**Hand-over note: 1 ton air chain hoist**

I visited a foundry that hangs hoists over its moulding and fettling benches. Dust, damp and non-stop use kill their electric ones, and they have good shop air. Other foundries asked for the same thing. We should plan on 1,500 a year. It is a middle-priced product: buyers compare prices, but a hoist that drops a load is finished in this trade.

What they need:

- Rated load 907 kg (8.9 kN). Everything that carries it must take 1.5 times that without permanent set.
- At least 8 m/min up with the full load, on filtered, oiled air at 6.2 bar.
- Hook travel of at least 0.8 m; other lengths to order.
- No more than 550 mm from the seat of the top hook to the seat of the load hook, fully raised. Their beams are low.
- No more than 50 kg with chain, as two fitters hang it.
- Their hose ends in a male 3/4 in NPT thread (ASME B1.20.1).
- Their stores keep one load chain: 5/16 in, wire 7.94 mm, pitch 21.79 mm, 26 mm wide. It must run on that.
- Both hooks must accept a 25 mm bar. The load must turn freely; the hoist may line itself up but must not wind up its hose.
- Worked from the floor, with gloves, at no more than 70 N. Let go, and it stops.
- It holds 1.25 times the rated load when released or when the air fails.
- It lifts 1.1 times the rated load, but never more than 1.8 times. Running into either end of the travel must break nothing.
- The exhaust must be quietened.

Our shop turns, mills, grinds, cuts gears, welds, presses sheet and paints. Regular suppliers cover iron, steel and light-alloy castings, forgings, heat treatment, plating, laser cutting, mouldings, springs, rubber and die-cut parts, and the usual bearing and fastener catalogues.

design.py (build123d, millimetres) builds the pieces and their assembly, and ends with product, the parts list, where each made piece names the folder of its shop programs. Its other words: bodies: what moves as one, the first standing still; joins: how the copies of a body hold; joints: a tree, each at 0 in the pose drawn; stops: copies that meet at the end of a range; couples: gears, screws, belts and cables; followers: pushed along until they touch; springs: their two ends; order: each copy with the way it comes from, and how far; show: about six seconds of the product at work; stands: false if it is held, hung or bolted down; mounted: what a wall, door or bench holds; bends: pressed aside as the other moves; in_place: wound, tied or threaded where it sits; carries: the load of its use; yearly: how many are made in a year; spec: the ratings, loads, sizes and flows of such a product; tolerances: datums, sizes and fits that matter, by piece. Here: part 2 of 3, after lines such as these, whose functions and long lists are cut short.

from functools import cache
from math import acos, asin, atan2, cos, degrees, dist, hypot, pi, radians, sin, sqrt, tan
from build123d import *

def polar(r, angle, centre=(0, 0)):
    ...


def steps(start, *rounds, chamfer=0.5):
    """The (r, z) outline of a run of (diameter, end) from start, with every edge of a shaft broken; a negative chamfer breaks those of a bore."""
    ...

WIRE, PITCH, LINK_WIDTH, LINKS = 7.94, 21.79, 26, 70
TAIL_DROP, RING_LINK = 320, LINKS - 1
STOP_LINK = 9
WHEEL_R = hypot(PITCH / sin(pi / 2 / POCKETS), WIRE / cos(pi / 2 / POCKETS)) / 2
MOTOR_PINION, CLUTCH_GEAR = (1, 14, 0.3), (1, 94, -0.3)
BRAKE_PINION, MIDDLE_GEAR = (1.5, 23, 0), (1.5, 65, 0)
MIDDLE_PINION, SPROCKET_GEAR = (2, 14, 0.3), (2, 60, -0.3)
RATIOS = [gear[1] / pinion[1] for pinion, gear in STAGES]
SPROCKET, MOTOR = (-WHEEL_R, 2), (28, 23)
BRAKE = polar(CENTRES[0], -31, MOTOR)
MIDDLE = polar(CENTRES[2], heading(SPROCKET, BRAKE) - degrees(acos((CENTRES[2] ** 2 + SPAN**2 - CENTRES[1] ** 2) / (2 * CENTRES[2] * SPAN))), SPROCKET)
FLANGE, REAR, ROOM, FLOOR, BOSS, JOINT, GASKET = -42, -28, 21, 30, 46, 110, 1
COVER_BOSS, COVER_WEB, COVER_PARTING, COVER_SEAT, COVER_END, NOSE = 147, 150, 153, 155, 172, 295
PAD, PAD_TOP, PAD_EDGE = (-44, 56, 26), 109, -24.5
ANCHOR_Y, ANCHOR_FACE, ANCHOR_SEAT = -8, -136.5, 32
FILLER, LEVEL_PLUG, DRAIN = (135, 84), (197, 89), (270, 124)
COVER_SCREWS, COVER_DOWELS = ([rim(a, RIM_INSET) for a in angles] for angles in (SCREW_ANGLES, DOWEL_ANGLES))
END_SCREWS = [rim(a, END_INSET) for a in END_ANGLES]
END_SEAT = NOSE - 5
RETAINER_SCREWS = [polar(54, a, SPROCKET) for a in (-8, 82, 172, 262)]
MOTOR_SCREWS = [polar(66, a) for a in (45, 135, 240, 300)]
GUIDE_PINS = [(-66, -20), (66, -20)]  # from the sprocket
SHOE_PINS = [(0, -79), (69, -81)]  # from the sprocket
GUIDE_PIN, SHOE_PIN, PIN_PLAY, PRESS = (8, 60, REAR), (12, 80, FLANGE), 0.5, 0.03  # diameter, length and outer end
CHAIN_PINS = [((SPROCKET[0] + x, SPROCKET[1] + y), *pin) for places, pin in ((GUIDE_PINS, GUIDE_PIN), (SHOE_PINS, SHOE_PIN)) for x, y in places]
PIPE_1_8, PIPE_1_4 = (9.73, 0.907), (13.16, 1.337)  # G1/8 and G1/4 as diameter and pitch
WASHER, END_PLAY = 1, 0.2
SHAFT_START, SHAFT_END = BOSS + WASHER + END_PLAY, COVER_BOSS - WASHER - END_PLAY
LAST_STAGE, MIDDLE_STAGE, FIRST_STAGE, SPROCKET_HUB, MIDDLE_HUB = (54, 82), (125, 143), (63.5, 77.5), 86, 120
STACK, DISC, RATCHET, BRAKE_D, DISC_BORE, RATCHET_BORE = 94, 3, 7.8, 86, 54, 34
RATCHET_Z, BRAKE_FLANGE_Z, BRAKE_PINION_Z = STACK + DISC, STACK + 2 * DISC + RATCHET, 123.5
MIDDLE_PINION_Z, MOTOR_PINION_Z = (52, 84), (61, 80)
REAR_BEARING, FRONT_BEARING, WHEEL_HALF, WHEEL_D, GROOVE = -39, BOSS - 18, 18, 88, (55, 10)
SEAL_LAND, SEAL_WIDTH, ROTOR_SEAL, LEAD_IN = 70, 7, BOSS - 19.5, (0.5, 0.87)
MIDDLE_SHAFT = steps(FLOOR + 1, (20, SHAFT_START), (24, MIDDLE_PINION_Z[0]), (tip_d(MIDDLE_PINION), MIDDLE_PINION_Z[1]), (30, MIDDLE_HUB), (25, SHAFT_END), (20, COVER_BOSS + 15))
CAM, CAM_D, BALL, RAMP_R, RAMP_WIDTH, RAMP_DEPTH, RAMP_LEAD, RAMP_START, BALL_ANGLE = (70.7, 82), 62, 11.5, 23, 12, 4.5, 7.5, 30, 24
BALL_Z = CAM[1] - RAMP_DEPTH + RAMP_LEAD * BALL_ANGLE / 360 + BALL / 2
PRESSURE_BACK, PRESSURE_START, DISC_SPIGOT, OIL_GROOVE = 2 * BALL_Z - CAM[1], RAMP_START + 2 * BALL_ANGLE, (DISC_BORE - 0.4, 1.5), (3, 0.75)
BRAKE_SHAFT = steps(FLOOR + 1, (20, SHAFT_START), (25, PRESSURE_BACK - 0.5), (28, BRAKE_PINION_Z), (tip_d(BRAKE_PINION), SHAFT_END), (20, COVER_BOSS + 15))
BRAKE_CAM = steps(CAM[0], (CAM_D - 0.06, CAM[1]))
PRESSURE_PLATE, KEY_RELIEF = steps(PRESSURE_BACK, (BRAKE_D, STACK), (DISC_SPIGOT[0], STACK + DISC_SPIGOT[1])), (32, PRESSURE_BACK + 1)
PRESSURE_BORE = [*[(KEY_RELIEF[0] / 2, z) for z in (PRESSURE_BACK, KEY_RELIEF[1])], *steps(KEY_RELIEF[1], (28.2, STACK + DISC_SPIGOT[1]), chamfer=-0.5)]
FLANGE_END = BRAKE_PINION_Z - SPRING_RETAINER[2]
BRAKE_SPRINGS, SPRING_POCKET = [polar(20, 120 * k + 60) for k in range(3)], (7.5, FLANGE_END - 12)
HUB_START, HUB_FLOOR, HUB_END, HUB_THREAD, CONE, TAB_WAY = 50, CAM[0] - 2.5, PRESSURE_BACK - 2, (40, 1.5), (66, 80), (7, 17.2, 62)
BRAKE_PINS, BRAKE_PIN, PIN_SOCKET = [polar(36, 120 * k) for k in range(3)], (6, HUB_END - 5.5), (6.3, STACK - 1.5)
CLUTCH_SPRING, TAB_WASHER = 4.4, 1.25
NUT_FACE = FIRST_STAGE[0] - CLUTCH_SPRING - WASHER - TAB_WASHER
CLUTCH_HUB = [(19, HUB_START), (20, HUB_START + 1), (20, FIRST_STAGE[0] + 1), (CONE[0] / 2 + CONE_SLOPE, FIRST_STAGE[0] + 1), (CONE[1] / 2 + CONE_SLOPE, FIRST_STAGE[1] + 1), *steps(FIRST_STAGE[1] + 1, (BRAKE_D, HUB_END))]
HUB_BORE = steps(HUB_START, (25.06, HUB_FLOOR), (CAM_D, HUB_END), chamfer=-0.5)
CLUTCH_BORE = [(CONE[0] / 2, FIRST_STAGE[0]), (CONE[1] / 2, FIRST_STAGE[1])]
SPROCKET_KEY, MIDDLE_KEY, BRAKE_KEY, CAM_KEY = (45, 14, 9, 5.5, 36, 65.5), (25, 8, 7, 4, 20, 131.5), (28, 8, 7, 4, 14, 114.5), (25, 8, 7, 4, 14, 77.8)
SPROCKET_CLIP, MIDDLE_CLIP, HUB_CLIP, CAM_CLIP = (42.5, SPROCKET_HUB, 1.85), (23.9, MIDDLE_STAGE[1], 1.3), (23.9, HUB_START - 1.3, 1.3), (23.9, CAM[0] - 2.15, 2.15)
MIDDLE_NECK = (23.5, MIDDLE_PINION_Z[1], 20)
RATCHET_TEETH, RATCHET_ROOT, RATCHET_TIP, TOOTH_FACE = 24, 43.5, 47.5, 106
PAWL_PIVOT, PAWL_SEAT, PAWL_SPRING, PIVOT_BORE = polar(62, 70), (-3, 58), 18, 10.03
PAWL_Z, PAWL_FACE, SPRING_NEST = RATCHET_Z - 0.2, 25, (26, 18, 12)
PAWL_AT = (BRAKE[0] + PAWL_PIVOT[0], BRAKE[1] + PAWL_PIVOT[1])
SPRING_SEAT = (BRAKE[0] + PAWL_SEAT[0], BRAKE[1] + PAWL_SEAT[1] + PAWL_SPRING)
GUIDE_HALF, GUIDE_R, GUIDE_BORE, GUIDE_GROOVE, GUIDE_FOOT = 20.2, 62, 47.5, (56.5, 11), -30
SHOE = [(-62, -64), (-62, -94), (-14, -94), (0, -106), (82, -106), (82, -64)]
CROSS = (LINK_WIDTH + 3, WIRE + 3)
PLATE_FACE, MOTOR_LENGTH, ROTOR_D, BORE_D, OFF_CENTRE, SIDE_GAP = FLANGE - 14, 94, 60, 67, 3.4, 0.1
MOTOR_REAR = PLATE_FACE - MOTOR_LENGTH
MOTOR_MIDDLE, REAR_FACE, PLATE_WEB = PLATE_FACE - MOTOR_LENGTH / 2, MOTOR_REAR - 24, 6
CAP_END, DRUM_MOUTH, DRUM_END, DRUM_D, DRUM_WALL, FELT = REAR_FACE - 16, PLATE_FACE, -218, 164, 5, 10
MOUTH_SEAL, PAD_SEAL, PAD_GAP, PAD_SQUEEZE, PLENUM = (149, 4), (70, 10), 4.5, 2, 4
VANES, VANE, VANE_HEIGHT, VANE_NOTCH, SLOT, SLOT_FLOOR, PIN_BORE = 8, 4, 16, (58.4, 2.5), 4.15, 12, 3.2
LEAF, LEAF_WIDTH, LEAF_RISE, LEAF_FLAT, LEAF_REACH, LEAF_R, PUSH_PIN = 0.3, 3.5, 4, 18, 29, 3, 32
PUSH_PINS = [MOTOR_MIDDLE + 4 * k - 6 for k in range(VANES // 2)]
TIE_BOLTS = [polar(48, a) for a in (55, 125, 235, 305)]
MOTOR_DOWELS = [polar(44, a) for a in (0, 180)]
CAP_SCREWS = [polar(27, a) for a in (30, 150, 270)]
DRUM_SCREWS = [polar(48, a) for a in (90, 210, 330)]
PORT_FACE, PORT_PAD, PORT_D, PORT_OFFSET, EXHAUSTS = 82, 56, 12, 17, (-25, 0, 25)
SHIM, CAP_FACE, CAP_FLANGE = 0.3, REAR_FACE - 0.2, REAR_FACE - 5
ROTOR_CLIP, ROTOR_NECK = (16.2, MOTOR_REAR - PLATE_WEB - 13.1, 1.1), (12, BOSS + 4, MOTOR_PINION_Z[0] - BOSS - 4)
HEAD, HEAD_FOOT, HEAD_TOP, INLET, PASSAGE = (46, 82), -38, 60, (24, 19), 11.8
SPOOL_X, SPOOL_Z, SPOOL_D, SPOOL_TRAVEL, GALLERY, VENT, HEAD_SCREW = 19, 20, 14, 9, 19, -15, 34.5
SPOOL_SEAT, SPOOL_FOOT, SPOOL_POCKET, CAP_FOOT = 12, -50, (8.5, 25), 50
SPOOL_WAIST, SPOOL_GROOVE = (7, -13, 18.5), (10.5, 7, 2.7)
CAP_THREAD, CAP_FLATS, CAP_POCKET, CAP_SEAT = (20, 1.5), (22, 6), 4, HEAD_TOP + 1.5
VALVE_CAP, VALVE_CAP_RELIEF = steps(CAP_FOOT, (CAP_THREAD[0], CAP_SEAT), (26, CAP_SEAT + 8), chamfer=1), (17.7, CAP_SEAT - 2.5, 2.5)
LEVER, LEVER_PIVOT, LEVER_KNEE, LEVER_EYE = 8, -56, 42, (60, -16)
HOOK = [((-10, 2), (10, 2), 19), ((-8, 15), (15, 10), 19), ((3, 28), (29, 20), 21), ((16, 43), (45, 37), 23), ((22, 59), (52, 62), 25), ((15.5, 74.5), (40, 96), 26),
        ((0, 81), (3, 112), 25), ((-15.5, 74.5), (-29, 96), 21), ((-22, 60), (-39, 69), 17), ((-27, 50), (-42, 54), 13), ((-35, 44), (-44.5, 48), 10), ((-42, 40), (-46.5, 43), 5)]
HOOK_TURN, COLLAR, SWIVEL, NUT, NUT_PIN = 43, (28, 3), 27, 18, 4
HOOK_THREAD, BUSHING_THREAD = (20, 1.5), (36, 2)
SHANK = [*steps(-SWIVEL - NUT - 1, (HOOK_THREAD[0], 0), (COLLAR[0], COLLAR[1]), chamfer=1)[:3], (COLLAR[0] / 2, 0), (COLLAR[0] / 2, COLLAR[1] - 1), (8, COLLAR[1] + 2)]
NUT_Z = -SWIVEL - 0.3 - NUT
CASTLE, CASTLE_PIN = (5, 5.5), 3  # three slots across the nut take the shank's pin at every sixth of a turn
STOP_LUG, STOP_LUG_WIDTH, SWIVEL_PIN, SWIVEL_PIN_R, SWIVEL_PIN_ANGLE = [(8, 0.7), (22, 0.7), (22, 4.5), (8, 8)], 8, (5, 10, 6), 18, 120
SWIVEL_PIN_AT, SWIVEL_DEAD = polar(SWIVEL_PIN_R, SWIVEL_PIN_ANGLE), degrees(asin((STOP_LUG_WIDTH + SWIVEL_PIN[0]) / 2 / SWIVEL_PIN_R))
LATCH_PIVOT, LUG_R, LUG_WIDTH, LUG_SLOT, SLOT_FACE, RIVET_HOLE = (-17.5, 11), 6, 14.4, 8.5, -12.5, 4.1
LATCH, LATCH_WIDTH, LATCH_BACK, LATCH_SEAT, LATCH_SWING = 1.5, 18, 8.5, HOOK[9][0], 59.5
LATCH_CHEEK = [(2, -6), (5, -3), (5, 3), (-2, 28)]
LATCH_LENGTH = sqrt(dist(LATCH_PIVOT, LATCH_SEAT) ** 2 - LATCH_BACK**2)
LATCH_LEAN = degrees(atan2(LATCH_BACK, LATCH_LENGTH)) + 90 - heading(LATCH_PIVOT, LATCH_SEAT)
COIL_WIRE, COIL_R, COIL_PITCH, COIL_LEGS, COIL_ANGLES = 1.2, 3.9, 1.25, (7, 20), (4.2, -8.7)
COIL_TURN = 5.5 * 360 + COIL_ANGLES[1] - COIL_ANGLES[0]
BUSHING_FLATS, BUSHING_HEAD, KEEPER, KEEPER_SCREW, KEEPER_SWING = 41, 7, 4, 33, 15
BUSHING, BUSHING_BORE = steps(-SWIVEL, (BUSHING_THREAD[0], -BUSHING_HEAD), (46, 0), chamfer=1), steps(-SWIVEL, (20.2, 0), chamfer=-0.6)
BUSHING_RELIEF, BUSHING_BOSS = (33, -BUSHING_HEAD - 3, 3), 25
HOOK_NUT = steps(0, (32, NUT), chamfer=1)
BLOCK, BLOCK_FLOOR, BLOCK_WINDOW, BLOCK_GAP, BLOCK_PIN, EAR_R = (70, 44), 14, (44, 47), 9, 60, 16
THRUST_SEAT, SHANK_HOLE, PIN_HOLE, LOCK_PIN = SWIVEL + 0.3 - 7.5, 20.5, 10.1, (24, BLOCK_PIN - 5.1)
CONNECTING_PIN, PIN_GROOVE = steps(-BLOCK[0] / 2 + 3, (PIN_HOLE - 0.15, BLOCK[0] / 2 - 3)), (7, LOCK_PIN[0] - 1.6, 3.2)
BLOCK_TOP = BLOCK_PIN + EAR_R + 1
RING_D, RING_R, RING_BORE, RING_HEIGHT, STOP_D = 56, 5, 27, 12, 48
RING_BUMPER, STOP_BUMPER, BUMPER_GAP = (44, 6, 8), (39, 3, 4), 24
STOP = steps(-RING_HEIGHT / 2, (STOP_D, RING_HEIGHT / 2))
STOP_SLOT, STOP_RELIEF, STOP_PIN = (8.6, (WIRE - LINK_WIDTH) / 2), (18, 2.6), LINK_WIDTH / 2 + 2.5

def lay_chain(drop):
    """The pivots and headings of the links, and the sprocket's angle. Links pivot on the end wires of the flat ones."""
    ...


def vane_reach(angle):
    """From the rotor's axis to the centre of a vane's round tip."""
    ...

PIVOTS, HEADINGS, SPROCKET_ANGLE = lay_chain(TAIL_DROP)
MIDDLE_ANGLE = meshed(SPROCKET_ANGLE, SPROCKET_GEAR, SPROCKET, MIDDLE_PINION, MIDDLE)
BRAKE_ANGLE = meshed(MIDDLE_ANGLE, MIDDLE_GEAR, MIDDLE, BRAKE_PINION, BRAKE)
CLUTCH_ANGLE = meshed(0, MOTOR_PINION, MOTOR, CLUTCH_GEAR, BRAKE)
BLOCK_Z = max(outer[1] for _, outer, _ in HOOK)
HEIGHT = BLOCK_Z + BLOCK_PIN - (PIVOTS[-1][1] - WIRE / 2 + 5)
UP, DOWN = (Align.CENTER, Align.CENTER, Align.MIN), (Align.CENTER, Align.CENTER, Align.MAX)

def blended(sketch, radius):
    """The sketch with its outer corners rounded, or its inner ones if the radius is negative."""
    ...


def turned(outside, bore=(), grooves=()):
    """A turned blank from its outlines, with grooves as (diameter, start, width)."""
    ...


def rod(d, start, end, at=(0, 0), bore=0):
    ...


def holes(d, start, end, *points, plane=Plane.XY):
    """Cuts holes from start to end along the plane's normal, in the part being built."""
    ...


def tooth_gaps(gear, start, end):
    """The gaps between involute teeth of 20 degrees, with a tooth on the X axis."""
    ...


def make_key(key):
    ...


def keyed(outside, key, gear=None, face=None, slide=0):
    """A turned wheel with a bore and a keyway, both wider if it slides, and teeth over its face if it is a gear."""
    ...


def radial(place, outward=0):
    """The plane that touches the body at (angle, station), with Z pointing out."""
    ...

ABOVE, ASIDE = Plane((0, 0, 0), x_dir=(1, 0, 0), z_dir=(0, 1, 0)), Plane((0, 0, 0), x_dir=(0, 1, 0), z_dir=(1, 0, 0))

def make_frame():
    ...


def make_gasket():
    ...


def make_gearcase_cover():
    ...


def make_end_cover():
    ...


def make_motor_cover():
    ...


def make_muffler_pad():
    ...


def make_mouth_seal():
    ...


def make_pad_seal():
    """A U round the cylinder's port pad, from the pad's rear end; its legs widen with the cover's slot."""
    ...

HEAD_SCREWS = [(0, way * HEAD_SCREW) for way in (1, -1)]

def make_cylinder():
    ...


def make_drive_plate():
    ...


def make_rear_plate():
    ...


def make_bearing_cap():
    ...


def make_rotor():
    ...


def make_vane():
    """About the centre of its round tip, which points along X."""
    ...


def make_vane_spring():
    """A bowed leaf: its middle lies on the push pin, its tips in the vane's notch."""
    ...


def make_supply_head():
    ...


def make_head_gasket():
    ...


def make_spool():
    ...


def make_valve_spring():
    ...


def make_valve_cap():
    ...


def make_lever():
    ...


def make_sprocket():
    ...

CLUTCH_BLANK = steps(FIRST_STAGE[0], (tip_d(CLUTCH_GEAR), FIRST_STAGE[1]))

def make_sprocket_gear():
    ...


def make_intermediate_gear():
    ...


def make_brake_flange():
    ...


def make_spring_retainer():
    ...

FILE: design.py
def make_intermediate_shaft():
    with BuildPart() as shaft:
        add(turned(MIDDLE_SHAFT, grooves=[MIDDLE_NECK, MIDDLE_CLIP]))
        add(tooth_gaps(MIDDLE_PINION, *MIDDLE_PINION_Z), mode=Mode.SUBTRACT)
        add(make_key(MIDDLE_KEY), mode=Mode.SUBTRACT)
    return shaft.part

def make_brake_shaft():
    with BuildPart() as shaft:
        add(turned(BRAKE_SHAFT, grooves=[HUB_CLIP, CAM_CLIP]))
        add(tooth_gaps(BRAKE_PINION, BRAKE_PINION_Z, SHAFT_END), mode=Mode.SUBTRACT)
        add([make_key(BRAKE_KEY), make_key(CAM_KEY)], mode=Mode.SUBTRACT)
    return shaft.part


def ramps(face):
    """Cuts three ball tracks into a face, in the part being built; each rises from a round end to the next one."""
    with BuildPart(mode=Mode.PRIVATE) as ramp:
        with BuildLine(mode=Mode.PRIVATE):
            path = Helix(RAMP_LEAD, RAMP_LEAD / 3, RAMP_R, center=(0, 0, RAMP_WIDTH / 2 - RAMP_DEPTH))
        with BuildSketch(Plane(path @ 0, z_dir=path % 0)):
            Circle(RAMP_WIDTH / 2)
        sweep(path=path, is_frenet=True)
        with Locations(path @ 0):
            Sphere(RAMP_WIDTH / 2 + 0.02, rotation=(0, 90, 0))
    for k in range(3):
        add(face * Rot(0, 0, 120 * k) * ramp.part, mode=Mode.SUBTRACT)


def make_brake_cam():
    with BuildPart() as cam:
        add(keyed(BRAKE_CAM, CAM_KEY))
        ramps(Location((0, 0, CAM[1]), RAMP_START))
    return cam.part


def make_pressure_plate():
    with BuildPart() as plate:
        add(turned(PRESSURE_PLATE, PRESSURE_BORE))
        ramps(Location((0, 0, PRESSURE_BACK), PRESSURE_START) * Rot(180, 0, 0))
        holes(PIN_SOCKET[0], PRESSURE_BACK, PIN_SOCKET[1], *BRAKE_PINS)
    return plate.part


def make_brake_spring():
    return rod(7, 0, FLANGE_END - SPRING_POCKET[1], bore=5)


def make_clutch_hub():
    with BuildPart() as hub:
        add(turned(CLUTCH_HUB, HUB_BORE))
        holes(*BRAKE_PIN, HUB_END, *BRAKE_PINS)
        # way for the tab washer's tongue
        with BuildSketch(ABOVE.offset(TAB_WAY[1])), Locations((0, -HUB_START)):
            SlotOverall(2 * (TAB_WAY[2] - HUB_START), TAB_WAY[0], rotation=90)
        extrude(amount=5, mode=Mode.SUBTRACT)
    return hub.part


def make_clutch_gear():
    with BuildPart() as gear:
        add(turned(CLUTCH_BLANK, CLUTCH_BORE))
        add(tooth_gaps(CLUTCH_GEAR, *FIRST_STAGE), mode=Mode.SUBTRACT)
    return gear.part


def make_friction_disc():
    """A ring of moulded wet lining, with oil grooves in both faces."""
    with BuildPart() as disc:
        add(rod(BRAKE_D, 0, DISC, bore=DISC_BORE))
        for z, start in ((0, 0), (DISC, 30)):
            with Locations((0, 0, z)), PolarLocations(0, 3, start, 180):
                Box(BRAKE_D + 2, OIL_GROOVE[0], 2 * OIL_GROOVE[1], mode=Mode.SUBTRACT)
    return disc.part


def make_ratchet():
    pitch = 360 / RATCHET_TEETH
    with BuildPart() as ratchet:
        with BuildSketch():
            Polygon(*[polar(r, pitch * k + a) for k in range(RATCHET_TEETH) for r, a in ((RATCHET_ROOT, -1.5), (RATCHET_ROOT, 0), (RATCHET_TIP, 0), (RATCHET_TIP, 2))], align=None)
        extrude(amount=RATCHET)
        holes(RATCHET_BORE, 0, RATCHET)
    return ratchet.part


RATCHET_BUSH, BUSH_BORE = steps(0.2, (RATCHET_BORE + 0.04, RATCHET - 0.2), chamfer=0.4), steps(0.2, (28.08, RATCHET - 0.2), chamfer=-0.4)


def make_ratchet_bush():
    return turned(RATCHET_BUSH, BUSH_BORE)


def make_pawl():
    x, y = PAWL_SEAT
    with BuildPart() as pawl:
        with BuildSketch():
            Polygon(polar(RATCHET_ROOT + 0.6, TOOTH_FACE - 0.1), polar(RATCHET_ROOT + 0.6, TOOTH_FACE - 2), polar(RATCHET_TIP + 2, TOOTH_FACE - 13), polar(7, -70, PAWL_PIVOT), polar(7, 110, PAWL_PIVOT), (x + 9, y),
                    (x + 2, y), (x + 1.5, y + 6), (x - 1.5, y + 6), (x - 2, y), (x - 8, y), polar(RATCHET_TIP + 6, TOOTH_FACE - 0.1), align=None)
            with Locations(PAWL_PIVOT):
                Circle(10)
        extrude(amount=RATCHET)
        holes(PIVOT_BORE, 0, RATCHET, PAWL_PIVOT)
    return pawl.part


def make_pawl_spring():
    return rod(11, 0, PAWL_SPRING, bore=9.2)


def make_retainer():
    with BuildPart() as plate:
        with BuildSketch(mode=Mode.PRIVATE) as outline:
            with Locations(SPROCKET):
                Circle(53)
            with Locations(*RETAINER_SCREWS):
                Circle(8)
            with Locations(MOTOR):
                Circle(24)
        extrude(blended(Sketch() + Face(outline.face().outer_wire()), -2), amount=3, dir=(0, 0, 1))
        holes(78, 0, 3, SPROCKET)
        holes(33, 0, 3, MOTOR)
        holes(6.6, 0, 3, *RETAINER_SCREWS)
    return plate.part

def guide_casting():
    """A horseshoe round the sprocket, with a groove for the upright links."""
    with BuildPart() as guide:
        with BuildSketch():
            Circle(GUIDE_R)
            Rectangle(2 * GUIDE_R, -GUIDE_FOOT, align=(Align.CENTER, Align.MAX))
            with Locations(*GUIDE_PINS):
                Circle(10)
        extrude(amount=GUIDE_HALF, both=True)
        for radius, width in ((GUIDE_BORE, 2 * GUIDE_HALF), GUIDE_GROOVE):
            Cylinder(radius, width, mode=Mode.SUBTRACT)
            Box(2 * radius, GUIDE_R, width, align=(Align.CENTER, Align.MAX, Align.CENTER), mode=Mode.SUBTRACT)
        split(bisect_by=ABOVE.offset(GUIDE_FOOT))
        split(bisect_by=ABOVE.offset(GUIDE_R - 1), keep=Keep.BOTTOM)
    return guide.part


def make_chain_guide():
    with BuildPart() as guide:
        add(guide_casting())
        holes(GUIDE_PIN[0] + PIN_PLAY, -GUIDE_HALF, GUIDE_HALF, *GUIDE_PINS)
    return guide.part


def shoe_casting():
    """The stop under the frame: two cross-shaped chain passages, and a fin that strips the chain out of the sprocket."""
    with BuildPart() as shoe:
        with BuildSketch() as side:
            Polygon(*SHOE, align=None)
            fillet(side.vertices(), 4)
        extrude(amount=GUIDE_HALF, both=True)
        with BuildSketch():
            Polygon((-25, SHOE[0][1]), (25, SHOE[0][1]), (23, -20), (-23, -20), align=None)
            Circle(GROOVE[0] / 2 + 2, mode=Mode.SUBTRACT)
        extrude(amount=3.5, both=True)
        with BuildSketch(ABOVE.offset(SHOE[0][1])), Locations((-WHEEL_R, 0), (WHEEL_R, 0)):
            SlotOverall(*CROSS)
            SlotOverall(*CROSS, rotation=90)
        extrude(amount=-50, mode=Mode.SUBTRACT)
    return shoe.part


def make_stop_shoe():
    with BuildPart() as shoe:
        add(shoe_casting())
        holes(SHOE_PIN[0] + PIN_PLAY, -GUIDE_HALF, GUIDE_HALF, *SHOE_PINS)
    return shoe.part


# Hooks, block and chain
@cache
def hook_body():
    """The forged bowl with the lugs of the latch and the swivel's stop; the dies part in the XZ plane."""
    sections = []
    for inner, outer, thickness in HOOK:
        a, b = Vector(inner[0], 0, inner[1]), Vector(outer[0], 0, outer[1])
        across, halves = (b - a).normalized(), []
        for side in (Vector(0, 1, 0), Vector(0, -1, 0)):
            points = [a + (b - a) * along + side * thickness * out for along, out in ((0, 0), (0.14, 0.37), (0.42, 0.5), (0.83, 0.32), (1, 0))]
            halves.append(Edge.make_spline(points, [side + across * 0.14, across * 0.14 - side], parameters=[0, 0.22, 0.45, 0.78, 1]))
        sections.append(Face(Wire(halves)))
    with BuildPart() as body:
        loft(sections)
        with BuildSketch(Plane.XZ):
            with BuildLine():
                eye = CenterArc(LATCH_PIVOT, LUG_R, 125, 145)
                Polyline(eye @ 1, (-4, LATCH_PIVOT[1] - LUG_R), (2, 20), (-4, 23), (-12, 21), eye @ 0)
            make_face()
        extrude(amount=LUG_WIDTH / 2, both=True, taper=5)
        with BuildSketch(Plane.XZ) as lug:
            Polygon(*STOP_LUG, align=None)
            fillet(lug.vertices().group_by(Axis.X)[-1], 1.5)
        extrude(amount=STOP_LUG_WIDTH / 2, both=True, taper=5)
    return body.part


def make_hook():
    with BuildPart() as hook:
        add(hook_body())
        add(turned(SHANK))
        holes(RIVET_HOLE, -LUG_WIDTH, LUG_WIDTH, LATCH_PIVOT, plane=Plane.XZ)
        with Locations((SLOT_FACE, 0, LATCH_PIVOT[1] - LUG_R - 0.5)):
            Box(15, LUG_SLOT, 20, align=(Align.MAX, Align.CENTER, Align.MIN), mode=Mode.SUBTRACT)
        holes(NUT_PIN, -10, 10, (0, NUT_Z + CASTLE_PIN), plane=Plane.XZ)
    return hook.part


def make_hook_nut():
    with BuildPart() as nut:
        add(turned(HOOK_NUT, [(HOOK_THREAD[0] / 2, z) for z in (0, NUT)]))
        with PolarLocations(0, 3, 90, 180):
            Box(40, *CASTLE, align=UP, mode=Mode.SUBTRACT)
    return nut.part


def make_latch():
    """A channel about its pivot, with the web toward -X."""
    with BuildPart() as latch:
        with BuildSketch(Plane.XY.offset(-6)):
            with Locations((-LATCH_BACK, 0)):
                RectangleRounded(30, LATCH_WIDTH, 2 * LATCH, align=(Align.MIN, Align.CENTER))
            with Locations((LATCH - LATCH_BACK, 0)):
                RectangleRounded(30, LATCH_WIDTH - 2 * LATCH, LATCH, align=(Align.MIN, Align.CENTER), mode=Mode.SUBTRACT)
        extrude(amount=LATCH_LENGTH + 6)
        with BuildSketch(Plane.XZ):
            Polygon((-LATCH_BACK, -6), *LATCH_CHEEK, (LATCH - LATCH_BACK, LATCH_CHEEK[-1][1]), (LATCH - LATCH_BACK, LATCH_LENGTH), (-LATCH_BACK, LATCH_LENGTH), align=None)
        extrude(amount=LATCH_WIDTH, both=True, mode=Mode.INTERSECT)
        with Locations((0, 0, LATCH_CHEEK[-1][1])), GridLocations(1, LATCH_WIDTH, 1, 2):
            Box(30, 4 * LATCH, 30, align=UP, mode=Mode.SUBTRACT)
        holes(4, -LATCH_WIDTH, LATCH_WIDTH, plane=Plane.XZ)
    return latch.part


def make_latch_spring():
    """About the latch's pivot: a short leg on the floor of the lug's slot, a long one under the latch's web."""
    rise = COIL_PITCH * COIL_TURN / 360
    with BuildPart() as spring:
        with BuildLine(mode=Mode.PRIVATE) as wire:
            coil = Helix(COIL_PITCH, rise, COIL_R, center=(0, 0, -rise / 2), lefthand=True)
            TangentArc(coil @ 0, coil @ 0 + Vector(0, COIL_LEGS[0]), tangent=-(coil % 0))
            TangentArc(coil @ 1, coil @ 1 + Vector(polar(COIL_LEGS[1], -90 - COIL_TURN)), tangent=coil % 1)
        path = Wire(wire.edges())
        with BuildSketch(Plane(path @ 0, z_dir=path % 0)):
            Circle(COIL_WIRE / 2)
        sweep(path=path)
    return spring.part


def make_suspension_bushing():
    with BuildPart() as bushing:
        add(turned(BUSHING, BUSHING_BORE, [BUSHING_RELIEF]))
        with PolarLocations(BUSHING_FLATS / 2, 6, 30):
            Box(5, 30, BUSHING_HEAD, align=(Align.MIN, Align.CENTER, Align.MAX), mode=Mode.SUBTRACT)
        holes(SWIVEL_PIN[0], -SWIVEL_PIN[2], 0, SWIVEL_PIN_AT)
    return bushing.part


def make_keeper():
    arc, edge = Edge.make_circle(KEEPER_SCREW, start_angle=90 - KEEPER_SWING, end_angle=90 + KEEPER_SWING), BUSHING_FLATS / 2 + 0.2
    with BuildPart() as keeper:
        with BuildSketch():
            SlotArc(arc, 15)
            with Locations((0, edge)):
                Rectangle(26, KEEPER_SCREW - edge, align=(Align.CENTER, Align.MIN))
            RegularPolygon(edge, 6, major_radius=False, rotation=30, mode=Mode.SUBTRACT)
            SlotArc(arc, 6.6, mode=Mode.SUBTRACT)
        extrude(amount=KEEPER)
    return keeper.part


def block_casting():
    with BuildPart() as block:
        with BuildSketch(Plane.XZ) as front:
            Polygon((-BLOCK[0] / 2, 0), (BLOCK[0] / 2, 0), (BLOCK[0] / 2, BLOCK_WINDOW[1]), (BLOCK[0] / 2 - 3, BLOCK_TOP), (3 - BLOCK[0] / 2, BLOCK_TOP), (-BLOCK[0] / 2, BLOCK_WINDOW[1]), align=None)
            with Locations((0, BLOCK_FLOOR)):
                RectangleRounded(BLOCK_WINDOW[0], BLOCK_WINDOW[1] - BLOCK_FLOOR, 3, align=(Align.CENTER, Align.MIN), mode=Mode.SUBTRACT)
                Rectangle(BLOCK_GAP, 80, align=(Align.CENTER, Align.MIN), mode=Mode.SUBTRACT)
            with Locations((0, BLOCK_PIN + PITCH)):
                Circle(LINK_WIDTH / 2 + 1.5, mode=Mode.SUBTRACT)
            fillet(front.vertices().group_by(Axis.Y)[-1], 6)
            fillet(front.vertices().group_by(Axis.Y)[0], 3)
        extrude(amount=BLOCK[1] / 2, both=True)
        with BuildSketch(Plane.YZ) as side:
            Polygon((-BLOCK[1] / 2, 0), (BLOCK[1] / 2, 0), (BLOCK[1] / 2, 30), (EAR_R, BLOCK_TOP), (-EAR_R, BLOCK_TOP), (-BLOCK[1] / 2, 30), align=None)
            fillet(side.vertices().group_by(Axis.Y)[-1], 12)
            fillet(side.vertices().group_by(Axis.Y)[0], 3)
        extrude(amount=BLOCK[0], both=True, mode=Mode.INTERSECT)
        Cylinder(18.5, THRUST_SEAT, align=UP)
    return block.part


def make_block_body():
    with BuildPart() as block:
        add(block_casting())
        holes(SHANK_HOLE, 0, THRUST_SEAT)
        holes(PIN_HOLE, -BLOCK[0], BLOCK[0], (0, BLOCK_PIN), plane=ASIDE)
        holes(3, -BLOCK[1], BLOCK[1], LOCK_PIN, plane=Plane.XZ)
    return block.part


def make_connecting_pin():
    return turned(CONNECTING_PIN, grooves=[PIN_GROOVE])


def make_actuator_ring():
    with BuildPart() as ring:
        Cylinder(RING_D / 2, RING_HEIGHT)
        fillet(ring.edges().filter_by(GeomType.CIRCLE), RING_R)
        Hole(RING_BORE / 2)
        add(rod(RING_D + 2, RING_HEIGHT / 2 - RING_BUMPER[1], RING_HEIGHT, bore=RING_BUMPER[0]), mode=Mode.SUBTRACT)
    return ring.part


def make_ring_bumper():
    return rod(RING_D, 0, RING_BUMPER[2], bore=RING_BUMPER[0] + 0.4)


def make_chain_stop():
    """A disc whose slot takes one link edgewise, like a grab hook; the next links bear in the reliefs on its faces."""
    with BuildPart() as stop:
        add(turned(STOP))
        with BuildSketch():
            SlotCenterPoint((STOP_D / 2, 0), (STOP_SLOT[1], 0), STOP_SLOT[0])
        extrude(amount=RING_HEIGHT, both=True, mode=Mode.SUBTRACT)
        for face in (Plane.XY, Plane(origin=(0, 0, 0), x_dir=(1, 0, 0), z_dir=(0, 0, -1))):
            with BuildSketch(face.offset(RING_HEIGHT / 2)):
                SlotCenterPoint((STOP_D / 2, 0), (0, 0), STOP_RELIEF[0])
            extrude(amount=-STOP_RELIEF[1], mode=Mode.SUBTRACT)
        holes(NUT_PIN, -STOP_D, STOP_D, (STOP_PIN, 0), plane=Plane.XZ)
        # the bumper's rebate, in the face toward the chain's loop, which meets the shoe
        add(rod(STOP_D + 2, -RING_HEIGHT, STOP_BUMPER[1] - RING_HEIGHT / 2, bore=STOP_BUMPER[0]), mode=Mode.SUBTRACT)
    return stop.part


def make_stop_bumper():
    """A ring with a gap that lets the chain in with the stop's slot."""
    with BuildPart() as bumper:
        add(rod(STOP_D, 0, STOP_BUMPER[2], bore=STOP_BUMPER[0] + 0.4))
        Box(STOP_D, BUMPER_GAP, 4 * STOP_BUMPER[2], align=(Align.MIN, Align.CENTER, Align.CENTER), mode=Mode.SUBTRACT)
    return bumper.part


# Bought parts
def make_link():
    with BuildPart() as link:
        with BuildSketch(mode=Mode.PRIVATE) as centre:
            SlotOverall(PITCH + WIRE, LINK_WIDTH - WIRE)
        path = centre.sketch.wire()
        with BuildSketch(Plane(path @ 0, z_dir=path % 0)):
            Circle(WIRE / 2)
        sweep(path=path)
    return link.part


def socketed(*rounds, key, chamfer=0.4):
    """A screw or plug from (diameter, end) up from its tip, with a hexagon socket."""
    with BuildPart() as screw:
        add(turned(steps(*rounds, chamfer=chamfer)))
        with BuildSketch(Plane.XY.offset(rounds[-1][1])):
            RegularPolygon(key / 2, 6, major_radius=False)
        extrude(amount=-0.65 * key, mode=Mode.SUBTRACT)
    return screw.part


@cache
def make_screw(d, length):
    return socketed(-length, (d, 0), ({5: 8.5, 6: 10, 8: 13}[d], d), key={5: 4, 6: 5, 8: 6}[d])


@cache
def make_round_screw(d, length, head, height, key=0):
    """A pan head with a cross recess, or a button head with a socket for a key."""
    with BuildPart() as screw:
        with BuildSketch(Plane.XZ):
            with BuildLine():
                dome = TangentArc((0, height), (head / 2, height * (0.2 if key else 0.55)), tangent=(1, 0))
                Polyline(dome @ 1, (head / 2, 0), (d / 2, 0), (d / 2, -length), (0, -length), dome @ 0)
            make_face()
        revolve(axis=Axis.Z)
        with BuildSketch(Plane.XY.offset(height)):
            if key:
                RegularPolygon(key / 2, 6, major_radius=False)
            else:
                with PolarLocations(0, 2, 0, 180):
                    Rectangle(0.55 * head, d / 5)
        extrude(amount=-0.65 * height, mode=Mode.SUBTRACT)
    return screw.part


def make_fitting(thread, length, flats, height):
    """A pipe fitting with a hexagon and a domed cap."""
    with BuildPart() as fitting:
        add(rod(thread[0], -length, 1))
        with BuildSketch(Plane.XY.offset(1)):
            RegularPolygon(flats / 2, 6, major_radius=False)
        extrude(amount=5)
        with Locations((0, 0, 6)):
            Cylinder(flats / 2 - 1, height - 6, align=UP)
        fillet(fitting.edges().sort_by(Axis.Z)[-1], 1.5)
    return fitting.part


def make_bearing(bore, outside, width):
    """Inner and outer ring."""
    middle = bore + 0.32 * (outside - bore)
    return rod(middle, 0, width, bore=bore), rod(outside, 0, width, bore=middle + 0.5)


def make_clip(groove, thickness, width):
    """A retaining ring to DIN 471 in its groove."""
    d, start, room = groove
    with BuildPart() as clip:
        add(rod(d + 2 * width, start + (room - thickness) / 2, start + (room + thickness) / 2, bore=d))
        with Locations((-d / 2, 0, start)):
            Box(3 * width, 2, 4 * room, mode=Mode.SUBTRACT)
    return clip.part


def make_dowel(d, length):
    return turned(steps(0, (d, length), chamfer=d / 10))


def make_pull_dowel(d, length):
    """A dowel to ISO 8735, tapped at its outer end for a puller."""
    with BuildPart() as dowel:
        add(make_dowel(d, length))
        holes({8: 5, 12: 6}[d], 0, d)
    return dowel.part


def make_rivet():
    with BuildPart() as rivet:
        Cylinder(2, LATCH_WIDTH, align=DOWN)
        with BuildSketch(Plane.XZ):
            with BuildLine():
                dome = RadiusArc((3.5, 0), (0, 2.4), -3.76)
                Polyline(dome @ 1, (0, 0), dome @ 0)
            make_face()
        head = revolve(axis=Axis.Z)
        mirror(head, Plane.XY.offset(-LATCH_WIDTH / 2))
    return rivet.part


def make_disc_spring():
    z = FIRST_STAGE[0]
    return turned([(40, z - 2.25), (40, z)], [(20.5, z - CLUTCH_SPRING), (20.5, z - CLUTCH_SPRING + 2.25)])


def make_tab_washer():
    # one tooth is bent into a slot of the nut; drawn flat
    with BuildPart() as washer:
        with BuildSketch(Plane.XY.offset(NUT_FACE)):
            Circle(25)
            with PolarLocations(27.5, 13):
                Rectangle(7, 5.5)
            Circle(20, mode=Mode.SUBTRACT)
            with Locations((0, 20)):
                Rectangle(6, 5)
        extrude(amount=TAB_WASHER)
    return washer.part


def make_clutch_nut():
    with BuildPart() as nut:
        add(rod(58, NUT_FACE - 9, NUT_FACE, bore=40))
        with Locations((0, 0, NUT_FACE)), PolarLocations(29, 4):
            Box(5, 6, 20, mode=Mode.SUBTRACT)
    return nut.part


# Places
BODY = Pos(0, 0, HEIGHT) * Plane.YZ.location
FLIP = Rot(180, 0, 0)


def on(centre, z=0, angle=0):
    return BODY * Pos(*centre, z) * Rot(0, 0, angle)


def link_at(k):
    return BODY * Pos((Vector(PIVOTS[k - 1]) + Vector(PIVOTS[k])) / 2) * Rot(0, 0, HEADINGS[k - 1]) * Rot(90 * (k % 2), 0, 0)


def vane_at(k):
    return on(MOTOR, MOTOR_MIDDLE, 360 / VANES * k) * Pos(vane_reach(360 / VANES * k), 0)


AIR, MAIN, LAY, BRAKING = on(MOTOR), on(SPROCKET, 0, SPROCKET_ANGLE), on(MIDDLE, 0, MIDDLE_ANGLE), on(BRAKE, 0, BRAKE_ANGLE)
HEAD_AT = AIR * Pos(PORT_FACE + GASKET, 0, MOTOR_MIDDLE)
SPOOLS = [HEAD_AT * Pos(SPOOL_X, 0, way * SPOOL_Z) * ABOVE.location for way in (1, -1)]
LEVER_AT = HEAD_AT * Pos(SPOOL_X - LEVER / 2, LEVER_PIVOT) * Plane(origin=(0, 0, 0), x_dir=(0, 0, -1), z_dir=(1, 0, 0)).location
TOP = Pos(0, 0, HEIGHT + PAD_TOP + BUSHING_HEAD)
BLOCK_AT = Pos(0, 0, BLOCK_Z)
HOOKS = [TOP * Pos(0, 0, 0.3) * Rot(0, 0, HOOK_TURN), BLOCK_AT * Rot(0, 0, HOOK_TURN) * FLIP]
LATCHES = [hook * Pos(LATCH_PIVOT[0], 0, LATCH_PIVOT[1]) for hook in HOOKS]
STOP_AT = Pos(link_at(STOP_LINK).position) * Rot(0, 0, 180)
LEAF_X = VANE / 2 - VANE_HEIGHT + VANE_NOTCH[1] - LEAF_RISE

if __name__ == "__main__":
    hook, nut, latch, latch_spring, link, vane, leaf, spool = make_hook(), make_hook_nut(), make_latch(), make_latch_spring(), make_link(), make_vane(), make_vane_spring(), make_spool()
    b6011, b6305, b6204, b6203 = make_bearing(55, 90, 18), make_bearing(25, 62, 17), make_bearing(20, 47, 14), make_bearing(17, 40, 12)
    button_screw, plug, shoulder_screw = make_round_screw(6, 14, 10.5, 3.3, key=4), socketed(-8, (PIPE_1_8[0], 0), key=5), socketed(-23, (8, -10), (9.98, 0), (16, 7), key=5)
    cross_pin = Rot(90, 0, 0) * rod(NUT_PIN, -15, 15, bore=2.4)
    needles = [on(at, z) for z in (BOSS - 16.3, COVER_BOSS + 0.3) for at in (MIDDLE, BRAKE)]
    pinion_bearings = [AIR * Pos(0, 0, z) for z in (MOTOR_REAR - PLATE_WEB - 12, BOSS - 12)]
    assembly = Compound(children=[
        BODY * make_frame(),  # Frame-1
        BODY * Pos(0, 0, JOINT) * make_gasket(),  # Gearcase gasket-1
        BODY * make_gearcase_cover(),  # Gearcase cover-1
        BODY * make_end_cover(),  # End cover-1
        *[on(at, COVER_SEAT) * make_screw(6, 60) for at in COVER_SCREWS],  # Cover screw
        *[on(at, JOINT - 12) * make_dowel(8, 24) for at in COVER_DOWELS],  # Cover dowel
        *[on(at, END_SEAT) * make_round_screw(6, 130, 12, 4.6) for at in END_SCREWS],  # End screw
        BODY * radial(FILLER, 0.5).location * make_fitting(PIPE_1_8, 8, 16, 12),  # Oil filler-1
        *[BODY * radial(place).location * plug for place in (LEVEL_PLUG, DRAIN)],  # Oil plug
        MAIN * make_sprocket(),  # Sprocket shaft-1
        MAIN * Pos(0, 0, FRONT_BEARING) * b6011[0],  # Front bearing inner-1
        MAIN * Pos(0, 0, FRONT_BEARING) * b6011[1],  # Front bearing outer-1
        on(SPROCKET, FRONT_BEARING - SEAL_WIDTH) * rod(90, 0, SEAL_WIDTH, bore=SEAL_LAND),  # Sprocket seal-1
        MAIN * Pos(0, 0, REAR_BEARING) * b6305[0],  # Rear bearing inner-1
        MAIN * Pos(0, 0, REAR_BEARING) * b6305[1],  # Rear bearing outer-1

        BODY * Pos(0, 0, BOSS) * make_retainer(),  # Retainer plate-1
        *[on(at, BOSS + 3) * button_screw for at in RETAINER_SCREWS],  # Retainer screw
        MAIN * make_key(SPROCKET_KEY),  # Sprocket key-1
        MAIN * make_sprocket_gear(),  # Sprocket gear-1

        MAIN * make_clip(SPROCKET_CLIP, 1.75, 4.7),  # Sprocket clip-1
        on(SPROCKET) * make_chain_guide(),  # Chain guide-1
        on(SPROCKET) * make_stop_shoe(),  # Stop shoe-1
        *[on(at, start) * make_pull_dowel(d, length) for at, d, length, start in CHAIN_PINS[:2]],  # Guide pin
        *[on(at, start) * make_pull_dowel(d, length) for at, d, length, start in CHAIN_PINS[2:]],  # Shoe pin
        *[place * rod(26, 0, 16, bore=20.04) for place in needles],  # Needle bearing
        *[on(at, z) * rod(35, 0, WASHER, bore=20.1) for z in (BOSS, COVER_BOSS - WASHER) for at in (MIDDLE, BRAKE)],  # Thrust washer
        LAY * make_intermediate_shaft(),  # Intermediate shaft-1
        LAY * make_key(MIDDLE_KEY),  # Intermediate key-1
        LAY * make_intermediate_gear(),  # Intermediate gear-1
        LAY * make_clip(MIDDLE_CLIP, 1.2, 3),  # Intermediate clip-1
        BRAKING * make_brake_shaft(),  # Brake shaft-1
        BRAKING * make_key(BRAKE_KEY),  # Brake key-1
        BRAKING * make_brake_flange(),  # Brake flange-1
        on(BRAKE, FLANGE_END) * make_spring_retainer(),  # Spring retainer-1
        *[on(BRAKE, z) * make_friction_disc() for z in (RATCHET_Z + RATCHET, STACK)],  # Friction disc
        on(BRAKE, RATCHET_Z, TOOTH_FACE) * make_ratchet(),  # Ratchet-1
        on(BRAKE, RATCHET_Z) * make_ratchet_bush(),  # Ratchet bush-1
        BRAKING * make_pressure_plate(),  # Pressure plate-1
        *[BRAKING * Pos(*polar(RAMP_R, RAMP_START + BALL_ANGLE + 120 * k), BALL_Z) * Sphere(BALL / 2) for k in range(3)],  # Brake ball
        BRAKING * make_key(CAM_KEY),  # Cam key-1
        BRAKING * make_brake_cam(),  # Brake cam-1
        BRAKING * make_clip(CAM_CLIP, 2, 4),  # Cam clip-1
        *[BRAKING * Pos(*at, SPRING_POCKET[1]) * make_brake_spring() for at in BRAKE_SPRINGS],  # Brake spring
        BRAKING * make_clutch_hub(),  # Clutch hub-1
        BRAKING * make_clip(HUB_CLIP, 1.2, 3),  # Hub clip-1
        on(BRAKE, 0, CLUTCH_ANGLE) * make_clutch_gear(),  # Clutch gear-1
        on(BRAKE) * make_disc_spring(),  # Disc spring-1
        on(BRAKE, NUT_FACE + TAB_WASHER) * rod(60, 0, WASHER, bore=40.1),  # Clutch washer-1
        BRAKING * make_tab_washer(),  # Tab washer-1
        BRAKING * make_clutch_nut(),  # Clutch nut-1
        *[BRAKING * Pos(*at, BRAKE_PIN[1] + 0.5) * make_dowel(BRAKE_PIN[0], 12) for at in BRAKE_PINS],  # Brake pin
        on(BRAKE, RATCHET_Z) * make_pawl(),  # Pawl-1
        on(PAWL_AT, PAWL_Z + 8.4) * shoulder_screw,  # Shoulder screw-1
        on(SPRING_SEAT, RATCHET_Z + RATCHET / 2) * Rot(90, 0, 0) * make_pawl_spring(),  # Pawl spring-1
        AIR * Pos(0, 0, ROTOR_SEAL) * rod(35, 0, SEAL_WIDTH, bore=17),  # Oil seal-1
        AIR * make_drive_plate(),  # Drive plate-1
        AIR * make_cylinder(),  # Cylinder-1
        AIR * make_rear_plate(),  # Rear plate-1
        AIR * make_rotor(),  # Rotor-1
        *[vane_at(k) * vane for k in range(VANES)],  # Vane
        *[vane_at(k) * Pos(LEAF_X, 0) * Rot(0, 90, 0) * leaf for k in range(VANES)],  # Vane spring
        *[vane_at(k) * Pos(LEAF_X, 0, z - MOTOR_MIDDLE) * Rot(0, -90, 0) * make_dowel(3, PUSH_PIN) for k, z in enumerate(PUSH_PINS)],  # Push pin
        *[place * b6203[0] for place in pinion_bearings],  # Rotor bearing inner
        *[place * b6203[1] for place in pinion_bearings],  # Rotor bearing outer
        AIR * Pos(0, 0, PLATE_FACE + PLATE_WEB + 0.5) * b6204[0],  # Drive bearing inner-1
        AIR * Pos(0, 0, PLATE_FACE + PLATE_WEB + 0.5) * b6204[1],  # Drive bearing outer-1
        AIR * Pos(0, 0, REAR - 7) * rod(47, 0, 7, bore=20),  # Air seal-1
        AIR * Pos(0, 0, MOTOR_REAR - PLATE_WEB) * rod(24, 0, SHIM, bore=17.1),  # Rotor shim-1
        AIR * make_clip(ROTOR_CLIP, 1, 2.3),  # Rotor clip-1
        *[AIR * Pos(*at, z - 8) * make_dowel(6, 16) for z in (PLATE_FACE, MOTOR_REAR) for at in MOTOR_DOWELS],  # Motor dowel
        *[AIR * Pos(*at, REAR_FACE) * FLIP * make_screw(8, 130) for at in TIE_BOLTS],  # Tie bolt
        AIR * make_bearing_cap(),  # Bearing cap-1
        *[AIR * Pos(*at, CAP_FLANGE) * FLIP * make_screw(5, 12) for at in CAP_SCREWS],  # Cap screw
        *[AIR * Pos(*at, PLATE_FACE) * FLIP * make_screw(8, 30) for at in MOTOR_SCREWS],  # Motor screw
        *[AIR * Pos(0, 0, DRUM_END + DRUM_WALL + PLENUM + k * FELT) * make_muffler_pad() for k in (1, 0)],  # Muffler pad
        AIR * Pos(0, 0, PLATE_FACE + 3 - MOUTH_SEAL[1]) * make_mouth_seal(),  # Mouth seal-1
        AIR * Pos(PAD_SEAL[0], 0, MOTOR_REAR) * ASIDE.location * make_pad_seal(),  # Pad seal-1
        AIR * make_motor_cover(),  # Motor cover-1
        *[AIR * Pos(*at, DRUM_END) * FLIP * make_round_screw(6, 55, 12, 4.6) for at in DRUM_SCREWS],  # Motor cover screw
        HEAD_AT * Pos(-GASKET, 0) * ASIDE.location * make_head_gasket(),  # Head gasket-1
        HEAD_AT * make_supply_head(),  # Supply head-1
        *[HEAD_AT * ASIDE.location * Pos(*at, HEAD[0]) * make_screw(6, 60) for at in HEAD_SCREWS],  # Head screw
        HEAD_AT * Pos(SPOOL_X, GALLERY, HEAD[1] / 2 + 1) * socketed(-10, (PIPE_1_4[0], 0), key=7),  # Gallery plug-1
        *[HEAD_AT * ASIDE.location * Pos(VENT, way * SPOOL_Z, HEAD[0]) * make_fitting(PIPE_1_4, 8, 16, 9) for way in (1, -1)],  # Vent silencer
        *[place * spool for place in SPOOLS],  # Spool
        *[place * Pos(0, 0, SPOOL_GROOVE[1] + SPOOL_GROOVE[2] / 2) * Torus(SPOOL_GROOVE[0] / 2 + 1, 1) for place in SPOOLS],  # Spool seal
        *[place * Pos(0, 0, SPOOL_POCKET[1]) * make_valve_spring() for place in SPOOLS],  # Valve spring
        *[place * rod(24, HEAD_TOP, CAP_SEAT, bore=20.2) for place in SPOOLS],  # Cap washer
        *[place * make_valve_cap() for place in SPOOLS],  # Valve cap
        LEVER_AT * make_lever(),  # Lever-1
        LEVER_AT * Pos(0, 0, LEVER + 0.2) * shoulder_screw,  # Shoulder screw-2
        TOP * make_suspension_bushing(),  # Suspension bushing-1
        TOP * Pos(*SWIVEL_PIN_AT, -SWIVEL_PIN[2]) * rod(SWIVEL_PIN[0], 0, SWIVEL_PIN[1], bore=3),  # Swivel pin-1
        TOP * Pos(0, 0, -BUSHING_HEAD) * make_keeper(),  # Keeper-1
        TOP * Pos(0, KEEPER_SCREW, KEEPER - BUSHING_HEAD) * button_screw,  # Retainer screw-5
        *[place * hook for place in HOOKS],  # Hook
        *[place * Pos(0, 0, NUT_Z) * nut for place in HOOKS],  # Hook nut
        *[place * Pos(0, 0, NUT_Z + CASTLE_PIN) * cross_pin for place in HOOKS],  # Nut pin
        *[place * Rot(0, LATCH_LEAN, 0) * latch for place in LATCHES],  # Latch
        *[place * Rot(90, 0, -COIL_ANGLES[0]) * latch_spring for place in LATCHES],  # Latch spring
        *[place * Rot(90, 0, 0) * Pos(0, 0, LATCH_WIDTH / 2) * make_rivet() for place in LATCHES],  # Latch rivet
        BLOCK_AT * make_block_body(),  # Block body-1
        BLOCK_AT * rod(35, THRUST_SEAT, THRUST_SEAT + 4.75, bore=20.2),  # Thrust bearing lower-1
        BLOCK_AT * rod(35, THRUST_SEAT + 4.75, THRUST_SEAT + 7.5, bore=20.2),  # Thrust bearing upper-1
        BLOCK_AT * Pos(0, 0, BLOCK_PIN) * ASIDE.location * make_connecting_pin(),  # Connecting pin-1
        BLOCK_AT * Pos(LOCK_PIN[0], 18, LOCK_PIN[1]) * Rot(90, 0, 0) * rod(3, 0, 36, bore=1.8),  # Lock pin-1
        *[link_at(k) * link for k in range(1, LINKS + 1)],  # Chain link
        BODY * Pos(ANCHOR_FACE - WIRE, ANCHOR_Y) * Rot(0, -90, 0) * make_round_screw(8, 25, 16, 6),  # Anchor screw-1
        STOP_AT * make_chain_stop(),  # Chain stop-1
        STOP_AT * Pos(0, 0, STOP_BUMPER[1] - RING_HEIGHT / 2 - STOP_BUMPER[2]) * make_stop_bumper(),  # Stop bumper-1
        STOP_AT * Pos(STOP_PIN, 0) * cross_pin,  # Stop pin-1
        BLOCK_AT * Pos(0, 0, BLOCK_TOP + RING_HEIGHT / 2) * make_actuator_ring(),  # Actuator ring-1
        BLOCK_AT * Pos(0, 0, BLOCK_TOP + RING_HEIGHT - RING_BUMPER[1]) * make_ring_bumper(),  # Ring bumper-1
    ])


def copies(piece, count):
    return [f"{piece}-{k + 1}" for k in range(count)]


def ones(*pieces):
    return [f"{piece}-1" for piece in pieces]


def put(names, way, travel):
    return {"put": [names] if isinstance(names, str) else names, "from": way, "travel": travel}


def hinge(name, parent, child, place, axis=(1, 0, 0), **more):
    return {"name": name, "type": "hinge", "on": parent, "moves": child, "at": place.position, "axis": axis, **more}


def point(place, *at):
    return (place * Pos(*at)).position


def along(place, *way):
    return point(place, *way) - place.position


def made(material, finish, *pieces, **more):
    return {piece: {"folder": piece.lower().replace(" ", "_"), "material": material, "finish": finish, **more} for piece in pieces}


def bought(name, grams, finish="steel", material="steel", **more):
    return {"bought": name, "grams": grams, "finish": finish, "material": material, **more}


def thread(size, start, end, male=True):
    return {"threads": [{"male": male, "d": size[0], "pitch": size[1], "from": [0, 0, start], "to": [0, 0, end]}]}


BENDING = range(STOP_LINK + 2, RING_LINK)


@cache
def running(lift):
    """The joints' values with the hook lifted so far."""
    _, headings, angle = lay_chain(TAIL_DROP + lift / 2)
    turns = [new - old for new, old in zip(headings, HEADINGS)]
    return {"motor": (SPROCKET_ANGLE - angle) * RATIOS[0] * RATIOS[1] * RATIOS[2], **{f"chain {k}": turns[k - 1] - turns[k - 2] for k in BENDING}}


def lowering(lift):
    """On the way down the pawl holds the ratchet, and the brake slips."""
    return {**running(lift), "brake slip": (running(lift)["motor"] - running(LIFT[-1])["motor"]) / RATIOS[0]}


def hook_steps(k):
    across = along(HOOKS[k], 0, 1, 0)
    return {"group": f"hook {k + 1}", "steps": [{"put": [f"Hook-{k + 1}"]}, put(f"Latch spring-{k + 1}", along(HOOKS[k], -1, 0, 0), 14), put(f"Latch-{k + 1}", along(HOOKS[k] * Rot(0, LATCH_LEAN, 0), *BELOW), 110), put(f"Latch rivet-{k + 1}", across, 25)]}


X, Y, Z, BACK, NEAR, BELOW = (1, 0, 0), (0, 1, 0), (0, 0, 1), (-1, 0, 0), (0, -1, 0), (0, 0, -1)
PAINT, CASE_STEEL = "#e6e4dc paint", "case-hardening steel 16MnCr5"
RATED_LOAD, AIR_PRESSURE = 8900, 6.2
LIFT = [PITCH / 5 * k for k in range(61)]
CHAIN = copies("Chain link", LINKS)

product = {
    "name": "Pneumatic chain hoist, 1 ton",
    "yearly": 1500,
    "pieces": {
        **made("aluminium A356", PAINT, "Frame", "Gearcase cover", "End cover", "Motor cover"),
        **made("card", "grey card", "Gearcase gasket", "Head gasket"),
        **made("felt", "grey felt", "Muffler pad"),
        **made("foam", "black foam", "Mouth seal", "Pad seal"),  # closed-cell NBR sponge
        **made("rubber NBR", "black rubber", "Ring bumper", "Stop bumper"),
        **made("cast iron", PAINT, "Drive plate"),
        **made("cast iron", "cast iron", "Cylinder", "Rear plate"),
        **made("aluminium 6061-T6", "aluminium", "Bearing cap"),
        **made("aluminium 6061-T6", "aluminium", "Supply head", threads=[{"male": False, "d": 20, "pitch": 1.5, "from": [SPOOL_X, HEAD_TOP, z], "to": [SPOOL_X, CAP_FOOT - 3, z]} for z in (SPOOL_Z, -SPOOL_Z)]),
        **made(CASE_STEEL, "steel", "Rotor", "Sprocket shaft", "Sprocket gear", "Intermediate shaft", "Intermediate gear", "Brake shaft", "Brake cam", "Pressure plate", "Clutch gear", "Ratchet", "Pawl"),
        **made("phenolic laminate", "#7a4a26 plastic", "Vane"),
        **made("bakelite", "#5a4632 plastic", "Friction disc"),  # resin-bonded wet friction lining, friction 0.10 to 0.14 in oil; named by its binder
        **made("spring steel", "steel", "Vane spring", "Latch spring", flexible=True),
        **made("spring steel", "steel", "Valve spring", "Pawl spring", "Brake spring"),
        **made("stainless steel 420", "stainless steel", "Spool"),
        **made("brass C360", "brass", "Valve cap", **thread(CAP_THREAD, CAP_FOOT, VALVE_CAP_RELIEF[1])),
        **made("phosphor bronze", "bronze", "Ratchet bush"),
        **made("alloy steel 42CrMo4", "steel", "Clutch hub", "Brake flange", "Connecting pin", "Hook nut"),
        **made("alloy steel 42CrMo4", "blackened steel", "Chain guide", "Stop shoe", "Suspension bushing", "Chain stop"),
        **made("alloy steel 42CrMo4", PAINT, "Hook", "Block body"),
        **made("mild steel S235", "blackened steel", "Retainer plate", "Keeper", "Actuator ring"),
        **made("mild steel S235", "zinc steel", "Lever"),
        **made("steel DC01", "zinc steel", "Latch"),
        **made("steel DC01", "steel", "Spring retainer"),

        # the chain is bought as one welded length and reeved as one; listed link by link
        "Chain link": bought("load chain 5/16 in x 0.858 in, carburized alloy steel, by the link", 31, "zinc steel"),
        # all screws go in with medium thread lock
        **{piece: {"bought": name} for piece, name in {
            "Cover screw": "ISO4762 M6x60", "Head screw": "ISO4762 M6x60", "Cap screw": "ISO4762 M5x12", "Tie bolt": "ISO4762 M8x130", "Motor screw": "ISO4762 M8x30",
            "Anchor screw": "ISO7045 M8x25", "Retainer screw": "ISO7380 M6x14", "Motor cover screw": "ISO7045 M6x55", "Latch rivet": "RIVET 4x18",
            "Cover dowel": "ISO2338 8x24", "Motor dowel": "ISO2338 6x16", "Push pin": "ISO2338 3x32", "Brake pin": "ISO2338 6x12", "Brake ball": "BALL 11.5", "Spool seal": "ORING 10.5x2",
            **{f"{piece} {ring}": f"BEARING {size}" for piece, size in (("Drive bearing", 6204), ("Rotor bearing", 6203)) for ring in ("inner", "outer")}}.items()},
        "Front bearing inner": bought("ball bearing 6011 55x90x18", 150),
        "Front bearing outer": bought("ball bearing 6011 55x90x18", 230),
        "Rear bearing inner": bought("ball bearing 6305-2RS 25x62x17", 80),

        "Rear bearing outer": bought("ball bearing 6305-2RS 25x62x17", 150),
        "Guide pin": bought("hardened dowel pin with puller thread ISO 8735 8x60", 22),
        "Shoe pin": bought("hardened dowel pin with puller thread ISO 8735 12x80", 68),
        "Thrust bearing lower": bought("needle thrust bearing AXK2035 with two washers LS2035", 19),
        "Thrust bearing upper": bought("needle thrust bearing AXK2035 with two washers LS2035", 14),
        "Needle bearing": bought("drawn cup needle bearing HK2016 20x26x16", 19),
        "Thrust washer": bought("thrust washer AS2035 20x35x1", 5),
        "Rotor shim": bought("shim ring DIN 988 17x24x0.3", 0.5),
        "Clutch washer": bought("thrust washer AS4060 40x60x1", 12),
        "Cap washer": bought("sealing ring DIN 7603 A 20x24x1.5", 0.5, "aluminium", "aluminium"),
        "Oil seal": bought("shaft seal DIN 3760 17x35x7 NBR", 8, "black rubber", "rubber NBR"),
        "Sprocket seal": bought("shaft seal with dust lip 70x90x7 NBR", 30, "black rubber", "rubber NBR"),
        "Air seal": bought("pressure shaft seal 20x47x7 NBR", 12, "black rubber", "rubber NBR"),
        "Sprocket key": bought("parallel key DIN 6885 A 14x9x36", 33),
        "Intermediate key": bought("parallel key DIN 6885 A 8x7x20", 8),
        **{piece: bought("parallel key DIN 6885 A 8x7x14", 5) for piece in ("Brake key", "Cam key")},
        **{f"{piece} clip": bought(f"external circlip DIN 471 {size}", grams, "blackened steel") for piece, size, grams in (("Sprocket", 45, 7), ("Intermediate", 25, 2), ("Hub", 25, 2), ("Cam", "25x2, heavy", 5), ("Rotor", 17, 1))},
